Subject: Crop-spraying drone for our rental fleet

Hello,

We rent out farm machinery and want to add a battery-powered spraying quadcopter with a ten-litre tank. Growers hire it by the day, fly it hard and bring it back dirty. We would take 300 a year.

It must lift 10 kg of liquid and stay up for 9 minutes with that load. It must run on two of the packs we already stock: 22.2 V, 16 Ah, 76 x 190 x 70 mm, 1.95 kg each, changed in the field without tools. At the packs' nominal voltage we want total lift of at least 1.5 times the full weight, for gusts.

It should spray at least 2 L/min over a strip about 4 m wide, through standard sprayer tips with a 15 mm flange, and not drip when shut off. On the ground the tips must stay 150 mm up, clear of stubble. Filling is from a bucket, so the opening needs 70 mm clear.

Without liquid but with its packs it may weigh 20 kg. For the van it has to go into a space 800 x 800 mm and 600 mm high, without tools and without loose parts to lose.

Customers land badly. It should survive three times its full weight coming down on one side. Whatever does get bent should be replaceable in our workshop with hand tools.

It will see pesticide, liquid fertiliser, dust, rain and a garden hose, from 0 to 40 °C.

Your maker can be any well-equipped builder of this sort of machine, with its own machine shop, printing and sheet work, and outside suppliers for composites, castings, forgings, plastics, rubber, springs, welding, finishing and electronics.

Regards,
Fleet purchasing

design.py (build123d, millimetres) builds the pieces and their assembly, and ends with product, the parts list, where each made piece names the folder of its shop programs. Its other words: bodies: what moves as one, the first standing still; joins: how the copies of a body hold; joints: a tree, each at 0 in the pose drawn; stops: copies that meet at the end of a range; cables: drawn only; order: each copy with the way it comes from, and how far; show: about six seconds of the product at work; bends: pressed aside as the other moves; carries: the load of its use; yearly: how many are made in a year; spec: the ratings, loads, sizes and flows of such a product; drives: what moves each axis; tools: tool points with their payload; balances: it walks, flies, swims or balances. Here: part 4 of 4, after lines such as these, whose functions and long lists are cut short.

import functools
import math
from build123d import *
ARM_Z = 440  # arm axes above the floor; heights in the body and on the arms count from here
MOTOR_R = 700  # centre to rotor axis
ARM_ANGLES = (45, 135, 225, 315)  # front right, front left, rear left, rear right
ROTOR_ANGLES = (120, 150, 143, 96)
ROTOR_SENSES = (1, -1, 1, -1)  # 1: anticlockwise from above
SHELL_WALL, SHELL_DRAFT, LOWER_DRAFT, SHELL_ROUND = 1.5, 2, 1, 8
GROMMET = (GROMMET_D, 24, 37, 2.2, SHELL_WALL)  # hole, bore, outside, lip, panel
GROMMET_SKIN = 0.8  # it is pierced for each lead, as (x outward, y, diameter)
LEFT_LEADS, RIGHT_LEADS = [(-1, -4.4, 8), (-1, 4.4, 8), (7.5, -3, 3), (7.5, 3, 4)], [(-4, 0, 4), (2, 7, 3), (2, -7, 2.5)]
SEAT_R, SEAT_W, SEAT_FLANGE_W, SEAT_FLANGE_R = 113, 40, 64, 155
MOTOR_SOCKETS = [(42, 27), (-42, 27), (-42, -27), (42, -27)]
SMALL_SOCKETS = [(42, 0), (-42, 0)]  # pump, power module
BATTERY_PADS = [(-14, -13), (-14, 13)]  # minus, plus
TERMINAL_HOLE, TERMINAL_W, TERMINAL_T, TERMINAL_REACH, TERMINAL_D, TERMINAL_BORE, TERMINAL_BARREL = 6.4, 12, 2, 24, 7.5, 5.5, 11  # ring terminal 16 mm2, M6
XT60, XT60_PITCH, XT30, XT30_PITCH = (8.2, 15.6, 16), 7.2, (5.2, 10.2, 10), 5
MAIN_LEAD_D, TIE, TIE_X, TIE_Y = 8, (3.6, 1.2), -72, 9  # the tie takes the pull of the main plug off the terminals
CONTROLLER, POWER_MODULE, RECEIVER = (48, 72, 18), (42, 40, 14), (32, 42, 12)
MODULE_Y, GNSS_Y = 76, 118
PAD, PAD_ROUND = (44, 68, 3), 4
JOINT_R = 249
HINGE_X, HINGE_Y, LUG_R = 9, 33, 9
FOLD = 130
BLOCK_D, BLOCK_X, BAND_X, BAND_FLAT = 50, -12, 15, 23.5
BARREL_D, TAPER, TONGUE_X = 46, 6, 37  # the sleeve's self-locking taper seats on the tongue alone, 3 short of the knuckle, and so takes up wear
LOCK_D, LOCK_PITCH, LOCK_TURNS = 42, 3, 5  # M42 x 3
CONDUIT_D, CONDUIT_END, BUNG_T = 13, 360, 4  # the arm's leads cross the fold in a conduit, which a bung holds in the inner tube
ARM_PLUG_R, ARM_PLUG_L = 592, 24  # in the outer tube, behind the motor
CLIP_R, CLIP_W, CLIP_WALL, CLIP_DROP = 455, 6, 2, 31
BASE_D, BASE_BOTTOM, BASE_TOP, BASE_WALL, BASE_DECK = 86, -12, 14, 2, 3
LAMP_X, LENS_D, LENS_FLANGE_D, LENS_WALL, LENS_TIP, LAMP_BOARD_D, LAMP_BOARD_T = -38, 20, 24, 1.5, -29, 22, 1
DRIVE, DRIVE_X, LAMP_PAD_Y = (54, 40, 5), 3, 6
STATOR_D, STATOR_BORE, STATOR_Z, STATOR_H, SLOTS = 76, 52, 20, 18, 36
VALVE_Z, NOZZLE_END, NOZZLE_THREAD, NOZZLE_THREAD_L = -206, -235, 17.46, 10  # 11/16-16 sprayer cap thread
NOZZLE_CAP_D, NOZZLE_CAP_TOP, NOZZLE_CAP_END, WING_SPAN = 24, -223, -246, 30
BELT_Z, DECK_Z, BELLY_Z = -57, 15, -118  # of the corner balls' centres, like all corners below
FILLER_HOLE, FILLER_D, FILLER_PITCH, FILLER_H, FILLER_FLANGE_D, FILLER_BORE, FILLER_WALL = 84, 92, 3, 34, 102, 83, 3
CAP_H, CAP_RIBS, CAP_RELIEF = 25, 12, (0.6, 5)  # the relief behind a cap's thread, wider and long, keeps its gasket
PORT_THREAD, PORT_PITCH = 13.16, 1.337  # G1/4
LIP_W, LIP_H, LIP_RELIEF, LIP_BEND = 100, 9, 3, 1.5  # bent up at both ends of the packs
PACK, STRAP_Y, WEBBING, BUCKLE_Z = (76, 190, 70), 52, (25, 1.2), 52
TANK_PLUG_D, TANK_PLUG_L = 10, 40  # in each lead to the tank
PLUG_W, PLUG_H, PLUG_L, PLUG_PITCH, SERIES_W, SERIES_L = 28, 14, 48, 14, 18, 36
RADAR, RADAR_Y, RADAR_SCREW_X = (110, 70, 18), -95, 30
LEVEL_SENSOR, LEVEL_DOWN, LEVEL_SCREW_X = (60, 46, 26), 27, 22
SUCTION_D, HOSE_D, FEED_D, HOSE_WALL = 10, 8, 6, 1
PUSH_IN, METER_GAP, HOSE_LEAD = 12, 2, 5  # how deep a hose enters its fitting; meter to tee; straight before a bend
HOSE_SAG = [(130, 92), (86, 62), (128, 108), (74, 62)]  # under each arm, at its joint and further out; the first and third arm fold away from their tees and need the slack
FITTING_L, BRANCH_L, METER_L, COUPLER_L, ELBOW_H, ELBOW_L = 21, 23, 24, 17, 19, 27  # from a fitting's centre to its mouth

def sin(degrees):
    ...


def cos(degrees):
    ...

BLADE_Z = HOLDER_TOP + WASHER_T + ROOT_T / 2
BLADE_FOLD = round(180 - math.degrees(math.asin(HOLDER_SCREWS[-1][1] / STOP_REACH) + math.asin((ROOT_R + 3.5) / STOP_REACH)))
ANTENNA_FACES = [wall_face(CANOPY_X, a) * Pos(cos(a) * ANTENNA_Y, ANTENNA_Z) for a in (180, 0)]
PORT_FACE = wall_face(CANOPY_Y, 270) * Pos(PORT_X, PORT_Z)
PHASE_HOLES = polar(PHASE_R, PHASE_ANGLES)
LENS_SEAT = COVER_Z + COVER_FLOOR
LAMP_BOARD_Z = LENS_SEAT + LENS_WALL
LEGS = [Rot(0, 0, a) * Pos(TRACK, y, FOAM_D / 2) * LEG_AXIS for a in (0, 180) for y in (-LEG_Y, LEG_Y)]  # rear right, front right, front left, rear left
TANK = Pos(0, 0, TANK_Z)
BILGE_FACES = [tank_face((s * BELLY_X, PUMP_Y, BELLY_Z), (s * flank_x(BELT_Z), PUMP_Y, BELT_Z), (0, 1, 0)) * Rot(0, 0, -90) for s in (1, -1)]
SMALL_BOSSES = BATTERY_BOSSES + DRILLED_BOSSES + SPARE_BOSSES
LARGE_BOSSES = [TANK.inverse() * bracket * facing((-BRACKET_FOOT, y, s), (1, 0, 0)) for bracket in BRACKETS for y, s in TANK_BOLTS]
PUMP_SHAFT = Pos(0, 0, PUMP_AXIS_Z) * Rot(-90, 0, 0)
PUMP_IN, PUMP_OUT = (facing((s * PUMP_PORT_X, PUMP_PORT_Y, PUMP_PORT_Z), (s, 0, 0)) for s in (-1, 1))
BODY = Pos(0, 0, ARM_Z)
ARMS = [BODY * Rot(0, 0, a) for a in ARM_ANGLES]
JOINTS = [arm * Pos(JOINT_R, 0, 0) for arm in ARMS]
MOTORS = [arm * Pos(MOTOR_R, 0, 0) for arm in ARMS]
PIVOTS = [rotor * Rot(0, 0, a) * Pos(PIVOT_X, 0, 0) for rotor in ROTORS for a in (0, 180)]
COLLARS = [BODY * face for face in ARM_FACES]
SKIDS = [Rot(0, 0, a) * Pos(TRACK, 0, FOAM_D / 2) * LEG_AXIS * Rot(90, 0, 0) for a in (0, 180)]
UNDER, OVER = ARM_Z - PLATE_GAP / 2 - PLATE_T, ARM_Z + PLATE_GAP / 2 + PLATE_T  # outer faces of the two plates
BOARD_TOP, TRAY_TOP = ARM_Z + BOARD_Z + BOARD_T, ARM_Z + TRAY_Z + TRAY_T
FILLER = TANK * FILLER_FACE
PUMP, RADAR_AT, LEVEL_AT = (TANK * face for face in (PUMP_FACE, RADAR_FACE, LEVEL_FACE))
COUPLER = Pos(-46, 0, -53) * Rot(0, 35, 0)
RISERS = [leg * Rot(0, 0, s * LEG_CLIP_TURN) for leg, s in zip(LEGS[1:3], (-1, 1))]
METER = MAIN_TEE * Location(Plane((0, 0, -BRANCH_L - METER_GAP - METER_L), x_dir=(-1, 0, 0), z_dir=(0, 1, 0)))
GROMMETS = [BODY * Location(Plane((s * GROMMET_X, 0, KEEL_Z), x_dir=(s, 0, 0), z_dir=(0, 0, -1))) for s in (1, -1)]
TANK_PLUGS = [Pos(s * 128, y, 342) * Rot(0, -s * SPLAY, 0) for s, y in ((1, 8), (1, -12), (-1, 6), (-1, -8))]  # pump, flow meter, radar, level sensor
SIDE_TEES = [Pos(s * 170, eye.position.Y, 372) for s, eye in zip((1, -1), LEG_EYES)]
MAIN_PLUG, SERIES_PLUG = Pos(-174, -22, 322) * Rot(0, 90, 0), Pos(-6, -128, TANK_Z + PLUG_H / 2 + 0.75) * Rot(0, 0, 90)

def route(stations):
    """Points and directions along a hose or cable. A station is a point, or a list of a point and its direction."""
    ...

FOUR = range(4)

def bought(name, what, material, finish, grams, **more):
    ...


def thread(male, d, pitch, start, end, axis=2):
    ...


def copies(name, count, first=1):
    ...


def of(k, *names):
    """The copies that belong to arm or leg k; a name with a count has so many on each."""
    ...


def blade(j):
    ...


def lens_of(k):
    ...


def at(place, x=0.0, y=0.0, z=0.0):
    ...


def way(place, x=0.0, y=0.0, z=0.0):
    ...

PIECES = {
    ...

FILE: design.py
    **bought("Flow meter", "pulse flow meter 0.2 to 6 L/min, 5 V, 8 mm push-in", "acetal (POM)", "black plastic", 28),
    **bought("Terrain radar", "terrain-following radar 24 GHz, 12 V 2 W, IP67", "PC", "#202124 plastic", 110),
    **bought("Level sensor", "capacitive level sensor, through the wall, 5 V, IP67", "ABS", "#202124 plastic", 30),
    **{name: {"bought": f"polyurethane tube {d} x {d - 2 * HOSE_WALL}, 10 bar, cut to length", "material": "TPU", "finish": "#dfe2dc plastic", "flexible": True, "tube": d}
       for name, d in (("Suction hose", SUCTION_D), ("Pump hose", HOSE_D), ("Meter hose", HOSE_D), ("Right hose", HOSE_D), ("Left hose", HOSE_D), ("Nozzle hose", FEED_D))},

    **bought("Hose tee", "push-in tee, 8 mm tube, 10 bar", "PBT-GF30", "black plastic", 11),
    **bought("Hose coupler", "push-in reducing coupler, 8 to 6 mm tube, 10 bar", "PBT-GF30", "black plastic", 6),
    **bought("Outlet elbow", "push-in elbow G1/4 with O-ring, 10 mm tube, 10 bar", "PBT-GF30", "dark grey plastic", 24, threads=[thread(True, PORT_THREAD, PORT_PITCH, 0, -6)]),
    **bought("Vent valve", "EPDM duckbill vent valve for a 5 mm hole, opens at 5 mbar", "rubber EPDM", "black rubber", 0.2),
    **bought("Strainer", "flanged thimble strainer 50 mesh, 20 x 32", "stainless steel 316", "stainless steel", 5),
    **bought("Nozzle body", "sprayer nozzle body with anti-drip diaphragm, clamp collar 14, barb 4, thread 11/16-16", "acetal (POM)", "black plastic", 28,
             threads=[thread(True, NOZZLE_THREAD, 1.588, NOZZLE_END, NOZZLE_END + NOZZLE_THREAD_L)]),
    **bought("Nozzle cap", "winged sprayer nozzle cap, thread 11/16-16", "acetal (POM)", "#1fa563 plastic", 6, threads=[thread(False, NOZZLE_THREAD, 1.588, NOZZLE_CAP_TOP, NOZZLE_END + 1)]),
    **bought("Spray tip", "flat fan spray tip 110-015, 0.59 L/min at 3 bar", "acetal (POM)", "#1fa563 plastic", 1.5),
    **bought("Tip seal", "nozzle cap gasket 7 x 15.6 x 1.8", "rubber EPDM", "black rubber", 0.3),
}

BODIES = {
    "frame": ["Bottom plate-1"],
    **{f"arm {k + 1}": [lens_of(k), *of(k, "Moving hinge", ("Hinge bush", 2), ("Friction washer", 2), ("Tube peg screw", 2), "Outer tube", "Arm clip", "Arm plug",
                                        "Cover gasket", "Wave washer", "Motor base", ("Phase grommet", 3), "Neck liner", ("Neck screw", 4),
                                        "Neck peg screw", "Base cover", ("Cover screw", 4), "Motor drive", "Lamp board", "Stator hub", ("Hub screw", 4), "Stator core", "Stator winding",
                                        ("Bearing outer ring", 2), "Rod socket", ("Rod screw", 2), "Rod peg screw", "Drop rod", "Nozzle body", "Tip seal", "Spray tip", "Nozzle cap",
                                        "Hose coupler", "Nozzle hose")] for k in FOUR},
    **{f"sleeve {k + 1}": of(k, "Lock sleeve", "Sleeve stop screw") for k in FOUR},
    **{f"rotor {k + 1}": of(k, "Bell", "Motor shaft", ("Bearing inner ring", 2), "Circlip", "Rotor ring", "Magnet ring", "Blade holder", ("Holder screw", 4), ("Blade washer", 4),
                            "Blade strap", ("Blade bolt", 2), ("Blade shim", 2), ("Disc spring", 2), "Bearing spacer") for k in FOUR},
    **{f"blade {j + 1}": [blade(j)] for j in range(8)},
    "pump shaft": ["Pump rotor-1"],
    "cap": ["Filler cap-1", "Filler gasket-1", "Vent valve-1"],
}

ARM_JOINS = [("Inner tube", "Arm seat", "clamp"), ("Inner tube", "Fixed hinge", "glue"), ("Outer tube", "Moving hinge", "glue"), ("Conduit bung", "Inner tube", "press"),
             ("Arm clip", "Outer tube", "press"), ("Motor base", "Outer tube", "clamp"), ("Motor drive", "Base cover", "glue"), ("Stator core", "Stator hub", "glue"),
             ("Motor shaft", "Bell", "press"), ("Rotor ring", "Bell", "glue"), ("Magnet ring", "Rotor ring", "glue"), ("Circlip", "Motor shaft", "snap"),
             ("Neck liner", "Motor base", "glue"), ("Drop rod", "Rod socket", "glue"), ("Nozzle body", "Drop rod", "clamp"), ("Nozzle hose", "Nozzle body", "press"),
             ("Nozzle hose", "Hose coupler", "press"), ("Motor socket", "Motor plug", "press")]  # a collet grips the hose, and sprung contacts the plug
TANK_BOSSES = [(size, k, place) for size, places in (("Small", SMALL_BOSSES), ("Large", LARGE_BOSSES)) for k, place in enumerate(places, 1)]
HOSE_ENDS = {"Suction hose-1": ("Outlet elbow-1", "Pump-1"), "Pump hose-1": ("Pump-1", "Flow meter-1"), "Meter hose-1": ("Flow meter-1", "Hose tee-1"),
             "Right hose-1": ("Hose tee-1", "Hose tee-2"), "Left hose-1": ("Hose tee-1", "Hose tee-3")}
BODY_GROMMETS, SEAM_SEALS = ["Right grommet-1", "Left grommet-1"], [*copies("Side seal", 2), "Front seal-1", "Rear seal-1"]
JOINS = [
    *[[*of(k, a, b), how] for k in FOUR for a, b, how in ARM_JOINS],
    *[[copy, *of(k, seat), "press"] for k in FOUR for part, seat in (("Hinge bush", "Moving hinge"), ("Bearing inner ring", "Motor shaft")) for copy in of(k, (part, 2))],
    *[[f"Bearing outer ring-{2 * k + 1}", *of(k, "Stator hub"), "press"] for k in FOUR],
    *[[lens_of(k), *of(k, other), "glue"] for k in FOUR for other in ("Base cover", "Lamp board")],
    *[[socket, "Distribution board-1", "solder"] for socket in copies("Motor socket", 4) + copies("Small socket", 2)],
    *[[*of(k, "Small socket", "Small plug"), "press"] for k in range(2)],  # held by their sprung contacts
    *[[unit, carrier, "glue"] for unit, carrier in (("Controller pad-1", "Tray-1"), ("Flight controller-1", "Controller pad-1"), ("Power module-1", "Tray-1"), ("Receiver-1", "Tray-1"),
                                                    ("Satellite unit-1", "Top plate-1"), ("Status lamp-1", "Lower shell-1"))],  # by double-sided tape
    *[[grommet, "Lower shell-1", "snap"] for grommet in BODY_GROMMETS], *[[seal, "Lower shell-1", "glue"] for seal in SEAM_SEALS],
    *[[grommet, *of(k, "Motor base"), "snap"] for k in FOUR for grommet in of(k, ("Phase grommet", 3))],
    ["Lead tie-1", "Bottom plate-1", "tie"],
    *[[f"Leg clip-{k}", f"Leg-{leg}", "press"] for k, leg in enumerate((2, 3, 2, 2), 1)],
    *[[sleeve, *of(k, "Skid"), "press"] for k in range(2) for sleeve in of(k, ("Foam sleeve", 2))],
    *[[f"{size} insert-{k}", "Tank-1", "press"] for size, k, _ in TANK_BOSSES],  # melted in by their knurls
    *[[tube, end, "press"] for tube, ends in HOSE_ENDS.items() for end in ends],  # push-in fittings, with collet and O-ring
    ["Filler neck-1", "Tank-1", "weld"], ["Outlet spigot-1", "Tank-1", "weld"], ["Drip ring-1", "Filler neck-1", "press"],
    ["Filler gasket-1", "Filler cap-1", "press"], ["Vent valve-1", "Filler cap-1", "press"],
    *[[strap, pack, "tie"] for strap in copies("Battery strap", 2) for pack in copies("Battery pack", 2)],  # drawn tight through a buckle and shut by hook and loop
]

Z = [0, 0, 1]
UNLOCKED = 360 * LOCK_TURNS


def stowed(k):
    """Rotor k across its arm, with both blades laid back along the tube."""
    return {f"rotor {k + 1}": (ARM_ANGLES[k] + 90 - ROTOR_ANGLES[k]) % 360, f"blade {2 * k + 1}": 90, f"blade {2 * k + 2}": -90}


AXES = [
    *[{"name": f"fold {k + 1}", "type": "hinge", "on": "frame", "moves": f"arm {k + 1}", "at": at(JOINTS[k], HINGE_X, HINGE_Y), "axis": Z, "range": [0, FOLD],
       "holds_by": [f"Friction washer-{2 * k + 1}", f"Fixed hinge-{k + 1}"],
       "after": {f"sleeve {k + 1}": UNLOCKED, f"sleeve {(k + 1) % 4 + 1}": UNLOCKED, **stowed(k), **stowed((k + 1) % 4), f"fold {(k + 1) % 4 + 1}": 80}} for k in FOUR],
    *[{"name": f"sleeve {k + 1}", "type": "screw", "on": f"arm {k + 1}", "moves": f"sleeve {k + 1}", "at": at(JOINTS[k]), "axis": way(JOINTS[k], 1), "pitch": LOCK_PITCH,
       "range": [0, UNLOCKED]} for k in FOUR],
    *[{"name": f"rotor {k + 1}", "type": "hinge", "on": f"arm {k + 1}", "moves": f"rotor {k + 1}", "at": at(MOTORS[k], z=STATOR_Z), "axis": Z} for k in FOUR],
    *[{"name": f"blade {j + 1}", "type": "hinge", "on": f"rotor {j // 2 + 1}", "moves": f"blade {j + 1}", "at": at(PIVOTS[j], z=BLADE_Z), "axis": Z, "range": [-BLADE_FOLD, BLADE_FOLD],
       "holds_by": [f"Blade washer-{2 * j + 2}", blade(j)]} for j in range(8)],
    {"name": "pump", "type": "hinge", "on": "frame", "moves": "pump shaft", "at": at(PUMP * PUMP_SHAFT), "axis": way(PUMP * PUMP_SHAFT, z=1)},
    {"name": "cap", "type": "screw", "on": "frame", "moves": "cap", "at": at(FILLER), "axis": way(FILLER, z=1), "pitch": FILLER_PITCH, "range": [0, 360 * math.ceil(CAP_H / FILLER_PITCH)], "comes_out": True},
]


def put(names, source=None, travel=30, **more):
    return {"put": [names] if isinstance(names, str) else names, **({"from": source, "travel": travel} if source else {}), **more}


def group(name, steps, source, travel):
    return [{"group": name, "steps": steps}, put(f"@{name}", source, travel)]


DOWN = [0, 0, -1]


def motor_steps(k):
    rings = [of(k, ("Bearing outer ring", 2)), of(k, ("Bearing inner ring", 2))]
    return [
        put(of(k, "Motor base")), put(of(k, ("Phase grommet", 3)), Z, 10), put(of(k, "Neck liner"), way(ARMS[k], -1), 50),
        *group(f"stator {k + 1}", [
            put(of(k, "Stator hub")), put([pair[0] for pair in rings], DOWN), put(of(k, "Wave washer"), Z), put(of(k, "Stator core", "Stator winding"), Z),
            # The upper bearing is pressed on by its inner ring, and the lower inner ring is backed from below while the shaft goes through it
            *group(f"bell {k + 1}", [put(of(k, "Bell")), put(of(k, "Motor shaft"), Z, 50), put([pair[1] for pair in rings], DOWN, 40), put(of(k, "Bearing spacer"), DOWN),
                                     put(of(k, "Rotor ring"), DOWN, 40), put(of(k, "Magnet ring"), DOWN, 40)], Z, 50),
            put(of(k, "Circlip"), DOWN, 10)], Z, 30),
        put(of(k, ("Hub screw", 4)), DOWN, 40),
        *group(f"cover {k + 1}", [put(of(k, "Base cover")), put(lens_of(k), Z), put(of(k, "Lamp board"), Z), put(of(k, "Motor drive", "Cover gasket"), Z)], DOWN, 30),
        put(of(k, ("Cover screw", 4)), DOWN), put(of(k, "Rod socket"), DOWN), put(of(k, ("Rod screw", 2)), DOWN, 60)]


def arm_steps(k):
    out, back, left, right = (way(ARMS[k], *v) for v in ((1, 0), (-1, 0), (0, 1), (0, -1)))
    return [
        *group(f"inner arm {k + 1}", [put(of(k, "Fixed hinge")), put(of(k, "Inner tube"), back, 70), put(of(k, ("Joint screw", 2)), left), put(of(k, "Sleeve catch"), right),
                                      put(of(k, ("Catch screw", 2)), right), put(of(k, "Arm collar", "Conduit bung"), back, 60)], out, 60),
        put(of(k, ("Seat clamp screw", 2)), Z, 40),
        *group(f"outer arm {k + 1}", [put(of(k, "Moving hinge")), put(f"Hinge bush-{2 * k + 1}", Z), put(f"Hinge bush-{2 * k + 2}", DOWN), put(of(k, "Outer tube"), out, 40),
                                      *[put([f"Tube peg screw-{2 * k + j}", f"Friction washer-{2 * k + j}"], side) for j, side in ((1, Z), (2, DOWN))]], out, 45),
        put(of(k, "Hinge pin"), Z, 65), put(of(k, "Hinge washer"), DOWN), put(of(k, "Hinge nut"), DOWN), put(of(k, "Lock sleeve"), out, 380), put(of(k, "Sleeve stop screw"), Z),
        put(of(k, "Arm clip"), out, 200), put(of(k, "Arm plug"), out, 60),
        *group(f"motor {k + 1}", motor_steps(k), out, 45),
        put(of(k, "Neck peg screw", ("Neck screw", 4)), Z)]


def nozzle_steps(k):
    return [put(of(k, "Drop rod"), DOWN, 45), put(of(k, "Rod peg screw"), way(ARMS[k], -1), 10), put(of(k, "Nozzle hose"), in_place="threaded"),
            put(of(k, "Nozzle body"), DOWN, 20),
            *group(f"tip {k + 1}", [put(of(k, "Nozzle cap")), put(of(k, "Spray tip"), Z), put(of(k, "Tip seal"), Z)], DOWN, 20), put(of(k, "Hose coupler"), way(MOTORS[k] * COUPLER, -1), 14)]


def propeller_steps(k):
    washers = of(k, ("Blade washer", 4))
    return [*group(f"propeller {k + 1}", [put(of(k, "Blade holder")), put(washers[::2], Z), put([blade(2 * k), blade(2 * k + 1)], Z), put(washers[1::2], Z), put(of(k, ("Blade shim", 2)), Z),
                                          put(of(k, ("Disc spring", 2)), Z), put(of(k, "Blade strap"), Z), put(of(k, ("Blade bolt", 2)), Z)], Z, 20),
            put(of(k, ("Holder screw", 4)), Z)]


def leg_steps(k):
    up, down = way(LEGS[k], z=1), way(LEGS[k], z=-1)
    return [*group(f"leg {k + 1}", [put(of(k, "Leg")), *[put(copies("Leg clip", 2, 3), down, 220)] * (k == 1), put(of(k, "Tank bracket"), up, 180),
                                    *[put(f"Leg clip-{k}", up, 130)] * (k in (1, 2))], down, 50),
            put(of(k, "Leg bolt"), way(LEGS[k], y=1), 35), put(of(k, "Leg nut"), way(LEGS[k], y=-1), 15)]


def skid_steps(k):
    inward, outward = way(LEGS[2 * k], -1), way(LEGS[2 * k], 1)
    halves, screws = of(k, ("Tee half", 4)), of(k, ("Tee screw", 8))
    return [put(halves[1::2], inward), put(of(k, "Skid"), outward), put(halves[::2], outward), put(screws[:2] + screws[4:6], outward), put(screws[2:4] + screws[6:], inward),
            *[put(sleeve, way(SKIDS[k], z=s), 190) for sleeve, s in zip(of(k, ("Foam sleeve", 2)), (1, -1))]]


TANK_STEPS = [
    put("Tank-1"), *[put(f"{size} insert-{k}", way(place, z=1)) for size, k, place in TANK_BOSSES],
    put("Filler neck-1", way(FILLER, z=1)), put("Outlet spigot-1", DOWN),
    *group("outlet", [put("Outlet cap-1"), put("Strainer-1", Z), put("Outlet gasket-1", Z, 45), put("Outlet elbow-1", DOWN)], DOWN, 45),
    put("Battery plate-1", Z), put(copies("Battery strap", 2), in_place="threaded"), put(copies("Battery plate screw", 4), Z),
    put(["Pump-1", "Pump rotor-1"], way(PUMP, z=1)), put(copies("Pump screw", 4), way(PUMP, z=1), 60),
    put("Suction hose-1", in_place="threaded"),
    put("Outlet guard-1", DOWN), *[put(copies("Outlet guard screw", 2, 2 * k + 1), way(face, z=1)) for k, face in enumerate(BILGE_FACES)],
    put("Terrain radar-1", DOWN), put(copies("Sensor screw", 2), DOWN), put("Level sensor-1", way(LEVEL_AT, z=1)), put(copies("Sensor screw", 2, 3), way(LEVEL_AT, z=1)),
    put("Drip ring-1", way(FILLER, z=1), 40), *group("lid", [put("Filler cap-1"), put("Filler gasket-1", way(FILLER, z=-1)), put("Vent valve-1", way(FILLER, z=1))], way(FILLER, z=1), 30)]

ORDER = [
    put("Bottom plate-1"), put(copies("Arm seat", 4) + copies("Post", 8), Z), put(copies("Seat screw", 16) + copies("Post screw", 8), DOWN),
    put(copies("Board spacer", 4), DOWN),
    *group("power board", [put("Distribution board-1"), put(copies("Motor socket", 4) + copies("Small socket", 2), Z), put(copies("Terminal bolt", 2), DOWN),
                           put(copies("Ring terminal", 2), Z), put(copies("Terminal washer", 2), Z), put(copies("Terminal nut", 2), Z)], DOWN, 30),
    put(copies("Board bolt", 4), DOWN, 35), put(copies("Tray spacer", 4), Z), put("Tray-1", Z), put(copies("Board nut", 4), Z),
    put(["Controller pad-1", "Power module-1", "Receiver-1"], Z), put("Flight controller-1", Z),
    put("Lead tie-1", in_place="tied"), put(copies("Shell spacer", 4), DOWN),
    *group("belly", [put("Lower shell-1"), put(BODY_GROMMETS, DOWN, 10), put("Status lamp-1", way(PORT_FACE, z=-1), 15),
                     *[put(of(k, "Leg socket"), way(LEGS[k], z=1), 100) for k in FOUR]], DOWN, 80),
    put(copies("Leg socket screw", 16), Z, 60), put(SEAM_SEALS, Z, 20),
    *[step for k, face in enumerate(ANTENNA_FACES) for step in (put(of(k, "Antenna"), way(face, z=1), 15), put(of(k, "Antenna nut"), way(face, z=-1), 15))],
    put("Guard plate-1", DOWN), put(copies("Guard bolt", 4), DOWN, 35), put(copies("Guard nut", 4), Z),
    *[step for k in FOUR for step in arm_steps(k)],
    put(copies("Motor plug", 4) + copies("Small plug", 2), Z),
    put("Top plate-1", Z), put(copies("Top plate screw", 20) + copies("Post screw", 8, 9), Z), put("Satellite unit-1", Z),
    put("Canopy-1", Z, 60),
    *[put(of(k, (part, 4)), way(COLLARS[k], z=1), 15) for k in FOUR for part in ("Collar sleeve", "Collar screw")],
    *[step for k in FOUR for step in leg_steps(k)], *[step for k in range(2) for step in skid_steps(k)],
    *group("tank", TANK_STEPS, DOWN, 330), *[put(of(k, ("Tank bolt", 2)), way(LEGS[k], 1), 50) for k in FOUR],
    put("Hose tee-1", way(RISERS[0], 1)), *[put(copy, way(METER, y=-1), 14) for copy in ("Meter hose-1", "Flow meter-1")],
    put(["Pump hose-1", "Right hose-1", "Left hose-1"], in_place="threaded"), put(copies("Hose tee", 2, 2), Z, 14),
    *[step for k in FOUR for step in nozzle_steps(k)],
    *[put(of(k, ("Tank plug", 2)), [side, 0, 0]) for k, side in enumerate((1, -1))],
    put(copies("Battery pack", 2), path=[[0, 0, LIP_H + 1], [0, -270, 0]]), put(["Main plug-1", "Series plug-1"], Z, 15),
    *[step for k in FOUR for step in propeller_steps(k)],
]


def cable(d, colour, *stations):
    """A station off the frame names its body third."""
    bodies = [s[2] if isinstance(s, list) and len(s) > 2 else "frame" for s in stations]
    return {"d": d, "finish": f"{colour} plastic", "through": [[body, *[[round(v, 3) for v in vector] for vector in station]] for body, station in zip(bodies, route(stations))]}


def on_arm(k, r, y, z, heading=(1, 0, 0)):
    return [at(ARMS[k], r, y, z), way(ARMS[k], *heading), f"arm {k + 1}" if r > JOINT_R else "frame"]


COIL_R, COIL_EASE, COIL_FROM, COIL_STEP, COIL_TURNS = 13, 3, 374, 17, 3  # radius, less at its ends, start on the arm, lead of a quarter turn, turns


def arm_lead(k, d, colour, y, z, *from_body):
    """Through the conduit to the arm's plug, and from there to the drive. A loose coil beyond the conduit pays out the 80 mm that the fold takes."""
    coil = []
    for j in range(1, 4 * COIL_TURNS):
        a, opening = math.degrees(math.atan2(z, y)) + 90 * j, COIL_EASE * ((j == 1) - (j == 4 * COIL_TURNS - 1))
        r = COIL_R - abs(opening)
        coil.append(on_arm(k, COIL_FROM + j * COIL_STEP, r * cos(a), r * sin(a), (COIL_STEP / (math.pi / 2), opening * cos(a) - r * sin(a), opening * sin(a) + r * cos(a))))
    return [cable(d, colour, *from_body, *across_fold(k, y, z), *coil, on_arm(k, ARM_PLUG_R, 1.5 * y, z)),
            cable(d, colour, *[on_arm(k, r, 1.5 * y, z) for r in (ARM_PLUG_R + ARM_PLUG_L, MOTOR_R + LAMP_X - 6)],
                  on_arm(k, MOTOR_R + DRIVE_X - 20, 2 * y, LENS_SEAT + DRIVE[2] + 2, (1, 0, -0.5)))]


def across_fold(k, y, z):
    return [on_arm(k, r, y, z) for r in (SEAT_R - 5, JOINT_R + BLOCK_X, JOINT_R + TONGUE_X, CONDUIT_END)]


def phase_lead(k, j):
    """It lies once round the room, so that the cover can be laid beside the base."""
    (x, y), radius = PHASE_HOLES[j], 22 + 4 * j
    slack = [on_arm(k, MOTOR_R + radius * cos(a), radius * sin(a), z, (-sin(a), cos(a), 0)) for a, z in zip(range(60, 301, 60), (1, 1, 1, 1, -5))]
    return cable(3.5, "black", on_arm(k, MOTOR_R + DRIVE_X + 25, y, LENS_SEAT + DRIVE[2], (0, 1, 1)), *slack, *[on_arm(k, MOTOR_R + x, y, z, Z) for z in (BASE_TOP - BASE_DECK, STATOR_Z - 3.5)])


PAST_REAR_LEG = [(162, -90, 370), (-188, -70, 334)]  # the rear arms' hoses, right and left; the left one hangs outside the main plug


def arm_cables(k):
    (x, y), side = MOTOR_SOCKETS[k], k in (1, 2)
    sx, sy = math.copysign(1, x), math.copysign(1, y)
    top, coupler = LENS_SEAT + DRIVE[2], MOTORS[k] * COUPLER
    tee, (deep, rising) = SIDE_TEES[side], HOSE_SAG[k]
    return [
        # Corrugated nylon conduit, bore 10: it slides in the outer tube, keeps the leads off the hinge, and pushes them home as the arm opens
        cable(CONDUIT_D, "black", *across_fold(k, 0, 0)),
        *[lead for s, colour in ((1, "red"), (-1, "black")) for lead in
          arm_lead(k, 4.5, colour, sx * s * 2.4, -1, [(x, y + s * XT60_PITCH / 2, BOARD_TOP + XT60[2] + 9), Z], [(x + sx * 12, y + s * XT60_PITCH / 2 + sy * 18, ARM_Z + 6), (sx, 1.5 * sy, 0)])],
        *arm_lead(k, 3, "white", 0, 2.5, [(sx * 12, sy * (CONTROLLER[1] / 2 - 3), SOCKET_Z), (0, sy, 0)], (sx * 24, sy * 52, ARM_Z + 4)),
        *[phase_lead(k, j) for j in range(len(PHASE_HOLES))],
        *[cable(1.2, colour, on_arm(k, MOTOR_R + DRIVE_X - DRIVE[0] / 2, v, top - 0.8, (-1, 0, 0.3)), on_arm(k, MOTOR_R + LAMP_X, v, LAMP_BOARD_Z + LAMP_BOARD_T + 0.3, (-1, 0, -0.6)))
          for v, colour in ((LAMP_PAD_Y, "red"), (-LAMP_PAD_Y, "black"))],
        # The hose that sags under the arm follows the fold, so it is listed with the cables
        cable(HOSE_D, "#dfe2dc", [at(tee, y=sy * (FITTING_L - PUSH_IN)), (0, sy, 0)], [at(tee, y=sy * (FITTING_L + 2)), (0, sy, 0)], *[PAST_REAR_LEG[side]] * (sy < 0),
              on_arm(k, JOINT_R - 3, 0, -deep), on_arm(k, 350, 0, -rising, (CLIP_R - JOINT_R, 0, 1.25 * (deep - CLIP_DROP))),
              on_arm(k, CLIP_R - CLIP_W, 0, -CLIP_DROP), on_arm(k, CLIP_R + CLIP_W, 0, -CLIP_DROP), on_arm(k, 560, 0, -25),
              *[[at(coupler, depth - COUPLER_L), way(coupler, 1), f"arm {k + 1}"] for depth in (-2, PUSH_IN)])]


def through_grommet(side, lead, heading=DOWN):
    """Where that lead passes the skin of the left (-1) or right (1) grommet."""
    return [at(GROMMETS[side < 0], *(LEFT_LEADS if side < 0 else RIGHT_LEADS)[lead][:2], GROMMET[3] - GROMMET_SKIN / 2), heading]


def from_controller(side, lead):
    """Out of the controller's side, over the plugs, and down through a grommet."""
    skin = through_grommet(side, lead)
    return [[(side * (CONTROLLER[0] / 2 - 3), skin[0][1], SOCKET_Z), (side, 0, 0)], (side * 80, skin[0][1], SOCKET_Z - 2), skin]


def plug_end(k, end):
    """The upper (1) or lower (-1) end of a tank plug."""
    return [at(TANK_PLUGS[k], z=end * TANK_PLUG_L / 2), way(TANK_PLUGS[k], z=-1)]


def main_lead(s, colour, *from_pack):
    """From a pack to the main plug, and from there to its ring terminal, which it enters level."""
    x, y = BATTERY_PADS[s > 0]
    ends = [[at(MAIN_PLUG, s * PLUG_PITCH / 2, end * PLUG_L / 2), (0, 1, 0)] for end in (-1, 1)]
    return [cable(MAIN_LEAD_D, colour, *from_pack, ends[0]),
            cable(MAIN_LEAD_D, colour, ends[1], [(-160, 34 + 3 * s, 349 - 6 * s), (0.6, 0, 0.8)], [(-130, 19 + 5 * s, 372 - 2 * s), (0.7, -0.6, 0.35)], through_grommet(-1, s > 0, (0.6, 0, 0.8)),
                  [(TIE_X, s * 4.2, UNDER - MAIN_LEAD_D / 2), (1, 0, 0)], [(x - TERMINAL_REACH, y, BOARD_TOP + MAIN_LEAD_D / 2), (1, 0, 0)])]


SOCKET_Z = TRAY_TOP + PAD[2] + CONTROLLER[2] / 2
PACK_END, BACK = -PACK[1] / 2, (0, -1, 0)
SMALL_PLUG_TOP = BOARD_TOP + XT30[2] + 9

# Electrics
# 44.4 V rail (50.4 V full): two 6S packs in series, 77 A in the loaded hover, 220 A for seconds; 16 mm2 silicone leads through 250 A plugs to ring terminals
#   that are bolted to the distribution board, which is laid out for the 220 A. Both kinds of board are varnished against spray.
#   Each pack's protection board guards against a short; there is no main fuse, whose blowing would drop the aircraft.
#   Rotor motors: each by its own 80 A drive, 55 A peak; two 12 AWG leads with an XT60 at each end of the arm, three phase leads, a PWM lead from the controller. No encoder, no brake.
#   Pump: built-in drive, 2 A; fused XT30 and a twin lead through the right grommet, a PWM lead from the controller.
# 5 V rail, 3 A, and 12 V rail, 2 A: the power module, on the other fused XT30, feeds the controller, and that feeds and reads the receiver, satellite unit,
#   status lamp, flow meter, level sensor (5 V) and radar (12 V), each on its own lead. Pump, meter, radar and level sensor unplug beside the packs.
#   Their four plugs have the sockets on the body's side and one pinout: 1 ground, 2 signal, 3 5 V (meter, level sensor), 4 44.4 V (pump) or 12 V (radar).
#   Each lead wires only its own supply pin, so a unit that is put on its neighbour's socket gets no supply.
# 5 V from each drive, 40 mA: the arm's lamp board.
# Stop: the radio's disarm switch cuts the PWM of all drives, as does a lost link; the main plug is the hard disconnect.
CABLES = [
    *[lead for k in FOUR for lead in arm_cables(k)],
    *main_lead(1, "red", [(-64, PACK_END, 322), BACK], (-88, -123, 318), (-145, -100, 316)),
    *main_lead(-1, "black", [(10, PACK_END, 340), BACK], (-21, -128, 338), (-95, -122, 333), (-148, -92, 329)),
    cable(MAIN_LEAD_D, "red", [(64, PACK_END, 326), BACK], (75, -117, 329), (130, -127, 334), (143, -151, 326), (118, -183, 315), (57, -140, 303), [at(SERIES_PLUG, y=-SERIES_L / 2), (-1, 0, 0)]),
    cable(MAIN_LEAD_D, "black", [(-56, PACK_END, 338), BACK], (-60, -123, 325), (-51, -132, 306), [at(SERIES_PLUG, y=SERIES_L / 2), (1, 0, 0)]),
    cable(5, "#d8c6b4", [(-44, PACK_END, 322), BACK], (-40, -148, 306), (-26, -165, 284), (14, -165, 284), (30, -146, 312), [(34, PACK_END, 324), (0, 1, 0)]),  # the packs' pull cord
    cable(4, "black", [(*SMALL_SOCKETS[0], SMALL_PLUG_TOP), Z], [(62, 0, SMALL_PLUG_TOP + 20), (1, 0, 0)], through_grommet(1, 0), plug_end(0, 1)),
    cable(2.5, "black", *from_controller(1, 2), plug_end(0, 1)),
    cable(4, "black", plug_end(0, -1), (174, 16, 240), (162, 46, 200), (144, 71, 175), [at(PUMP * PUMP_SHAFT, 10, 0, -61), BACK]),
    cable(2.5, "black", plug_end(0, -1), (173, 20, 242), (158, 49, 202), (134, 70, 180), [at(PUMP * PUMP_SHAFT, 4, 9, -61), BACK]),
    cable(3, "black", *from_controller(1, 1), plug_end(1, 1)),
    cable(3, "black", plug_end(1, -1), (190, -20, 235), (229, -18, 179), (220, -6, 160), [at(METER, z=-11), way(METER, z=1)]),
    cable(4, "black", *from_controller(-1, 3), plug_end(2, 1)),
    cable(4, "black", plug_end(2, -1), (-178, 26, 255), (-194, 32, 190), (-168, 38, 138), (-128, 15, 128), (-92, -32, 141), [at(RADAR_AT, -RADAR[0] / 2, -20, 9), (1, -0.6, 0)]),
    cable(3, "black", *from_controller(-1, 2), plug_end(3, 1)),
    cable(3, "black", plug_end(3, -1), (-174, 18, 245), (-164, 36, 184), (-130, 110, 176), [at(LEVEL_AT, -LEVEL_SENSOR[0] / 2, 0, 13), (1, 0, 0)]),
    cable(4, "black", [(*SMALL_SOCKETS[1], SMALL_PLUG_TOP), Z], [(-42, -22, 452), BACK], (-42, -62, 440), [(-POWER_MODULE[0] / 2, -MODULE_Y - 4, TRAY_TOP + 7), (1, 0, 0)]),
    *[cable(3, "black", [(0, s * (MODULE_Y - unit[1] / 2), TRAY_TOP + 8), (0, -s, 0)], [(0, s * (CONTROLLER[1] / 2 - 3), SOCKET_Z), (0, -s, 0)]) for s, unit in ((1, RECEIVER), (-1, POWER_MODULE))],
    cable(3, "black", [(-6, GNSS_Y - 27, OVER + 4), BACK], (-6, 66, 456), [(-6, CONTROLLER[1] / 2 - 3, SOCKET_Z), BACK]),
    cable(3, "black", [at(BODY * PORT_FACE, z=-SHELL_WALL - 9), (0, 1, 0)], (6, -70, 446), [(6, 3 - CONTROLLER[1] / 2, SOCKET_Z), (0, 1, 0)]),
    *[cable(1.8, "grey", [(s * RECEIVER[0] / 2, MODULE_Y, TRAY_TOP + 6), (s, 0, 0)], (s * 80, 34, 428), [at(BODY * face, z=-8), way(face, z=1)]) for s, face in zip((-1, 1), ANTENNA_FACES)],
]

SPIN = {f"rotor {k + 1}": 2160 * ROTOR_SENSES[k] for k in FOUR}
SHOW = [
    {"light": True, "seconds": 0.2},
    {"move": {**SPIN, "pump": 2160}, "seconds": 3, "steady": True},
    {"move": {**{name: value + SPIN.get(name, 0) for k in FOUR for name, value in stowed(k).items()}, **{f"sleeve {k + 1}": UNLOCKED for k in FOUR}}, "seconds": 1.3},
    {"move": {f"fold {k + 1}": FOLD for k in FOUR}, "seconds": 1.5},
]

THRUST, SPRAY_BAR = 147, 3.5  # a rotor's peak thrust in newtons, and the pump's cut-off pressure
product = {
    "name": "Ten-litre agricultural spraying quadcopter",
    "yearly": 300,
    "pieces": PIECES,
    "bodies": BODIES,
    "joins": JOINS,
    "joints": AXES,
    "stops": [{"joint": f"fold {k + 1}", "at": end, "between": of(k, "Moving hinge", "Fixed hinge")} for k in FOUR for end in (0, FOLD)]
             + [{"joint": f"sleeve {k + 1}", "at": end, "between": of(k, *pair)} for k in FOUR
                for end, pair in ((0, ("Lock sleeve", "Fixed hinge")), (UNLOCKED, ("Sleeve stop screw", "Moving hinge")))],
    "bends": [of(k, "Sleeve catch", "Lock sleeve") for k in FOUR],
    "drives": [*[{"joint": f"rotor {k + 1}", "by": of(k, "Stator core", "Magnet ring"), "rated": 2.6, "peak": 5, "speed": 25800} for k in FOUR],  # 0.09 N m an ampere; 4,300 rpm on charged packs, 4,000 at 44.4 V
               {"joint": "pump", "by": ["Pump-1", "Pump rotor-1"], "rated": 0.15, "peak": 0.3, "speed": 18000}],
    "tools": [{"on": "Tank-1", "at": at(TANK, 0, 30, BELT_Z), "payload_kg": 10}],
    "balances": True,
    "carries": [{"on": ["Tank-1"], "newtons": 100}],
    "cables": CABLES,
    "order": ORDER,
    "show": SHOW,
    "spec": {
        "grams": 15000,
        "volts": 44.4, "watts": 3400, "run_hours": 0.15,
        "loads": [*[{"on": holder, "newtons": THRUST, "way": Z} for holder in copies("Blade holder", 4)], {"in": "Pump hose-1", "bar": SPRAY_BAR}],
        "flows": [{"of": "water", "bar": 0.03, "in": at(FILLER, z=FILLER_H / 2), "out": at(PUMP * PUMP_IN, z=-PUSH_IN - 2), "bore": 4},
                  *[{"of": "water", "bar": SPRAY_BAR, "in": at(PUMP * PUMP_OUT, z=-PUSH_IN - 2), "out": at(tee), "bore": 4} for tee in SIDE_TEES]],
    },
}
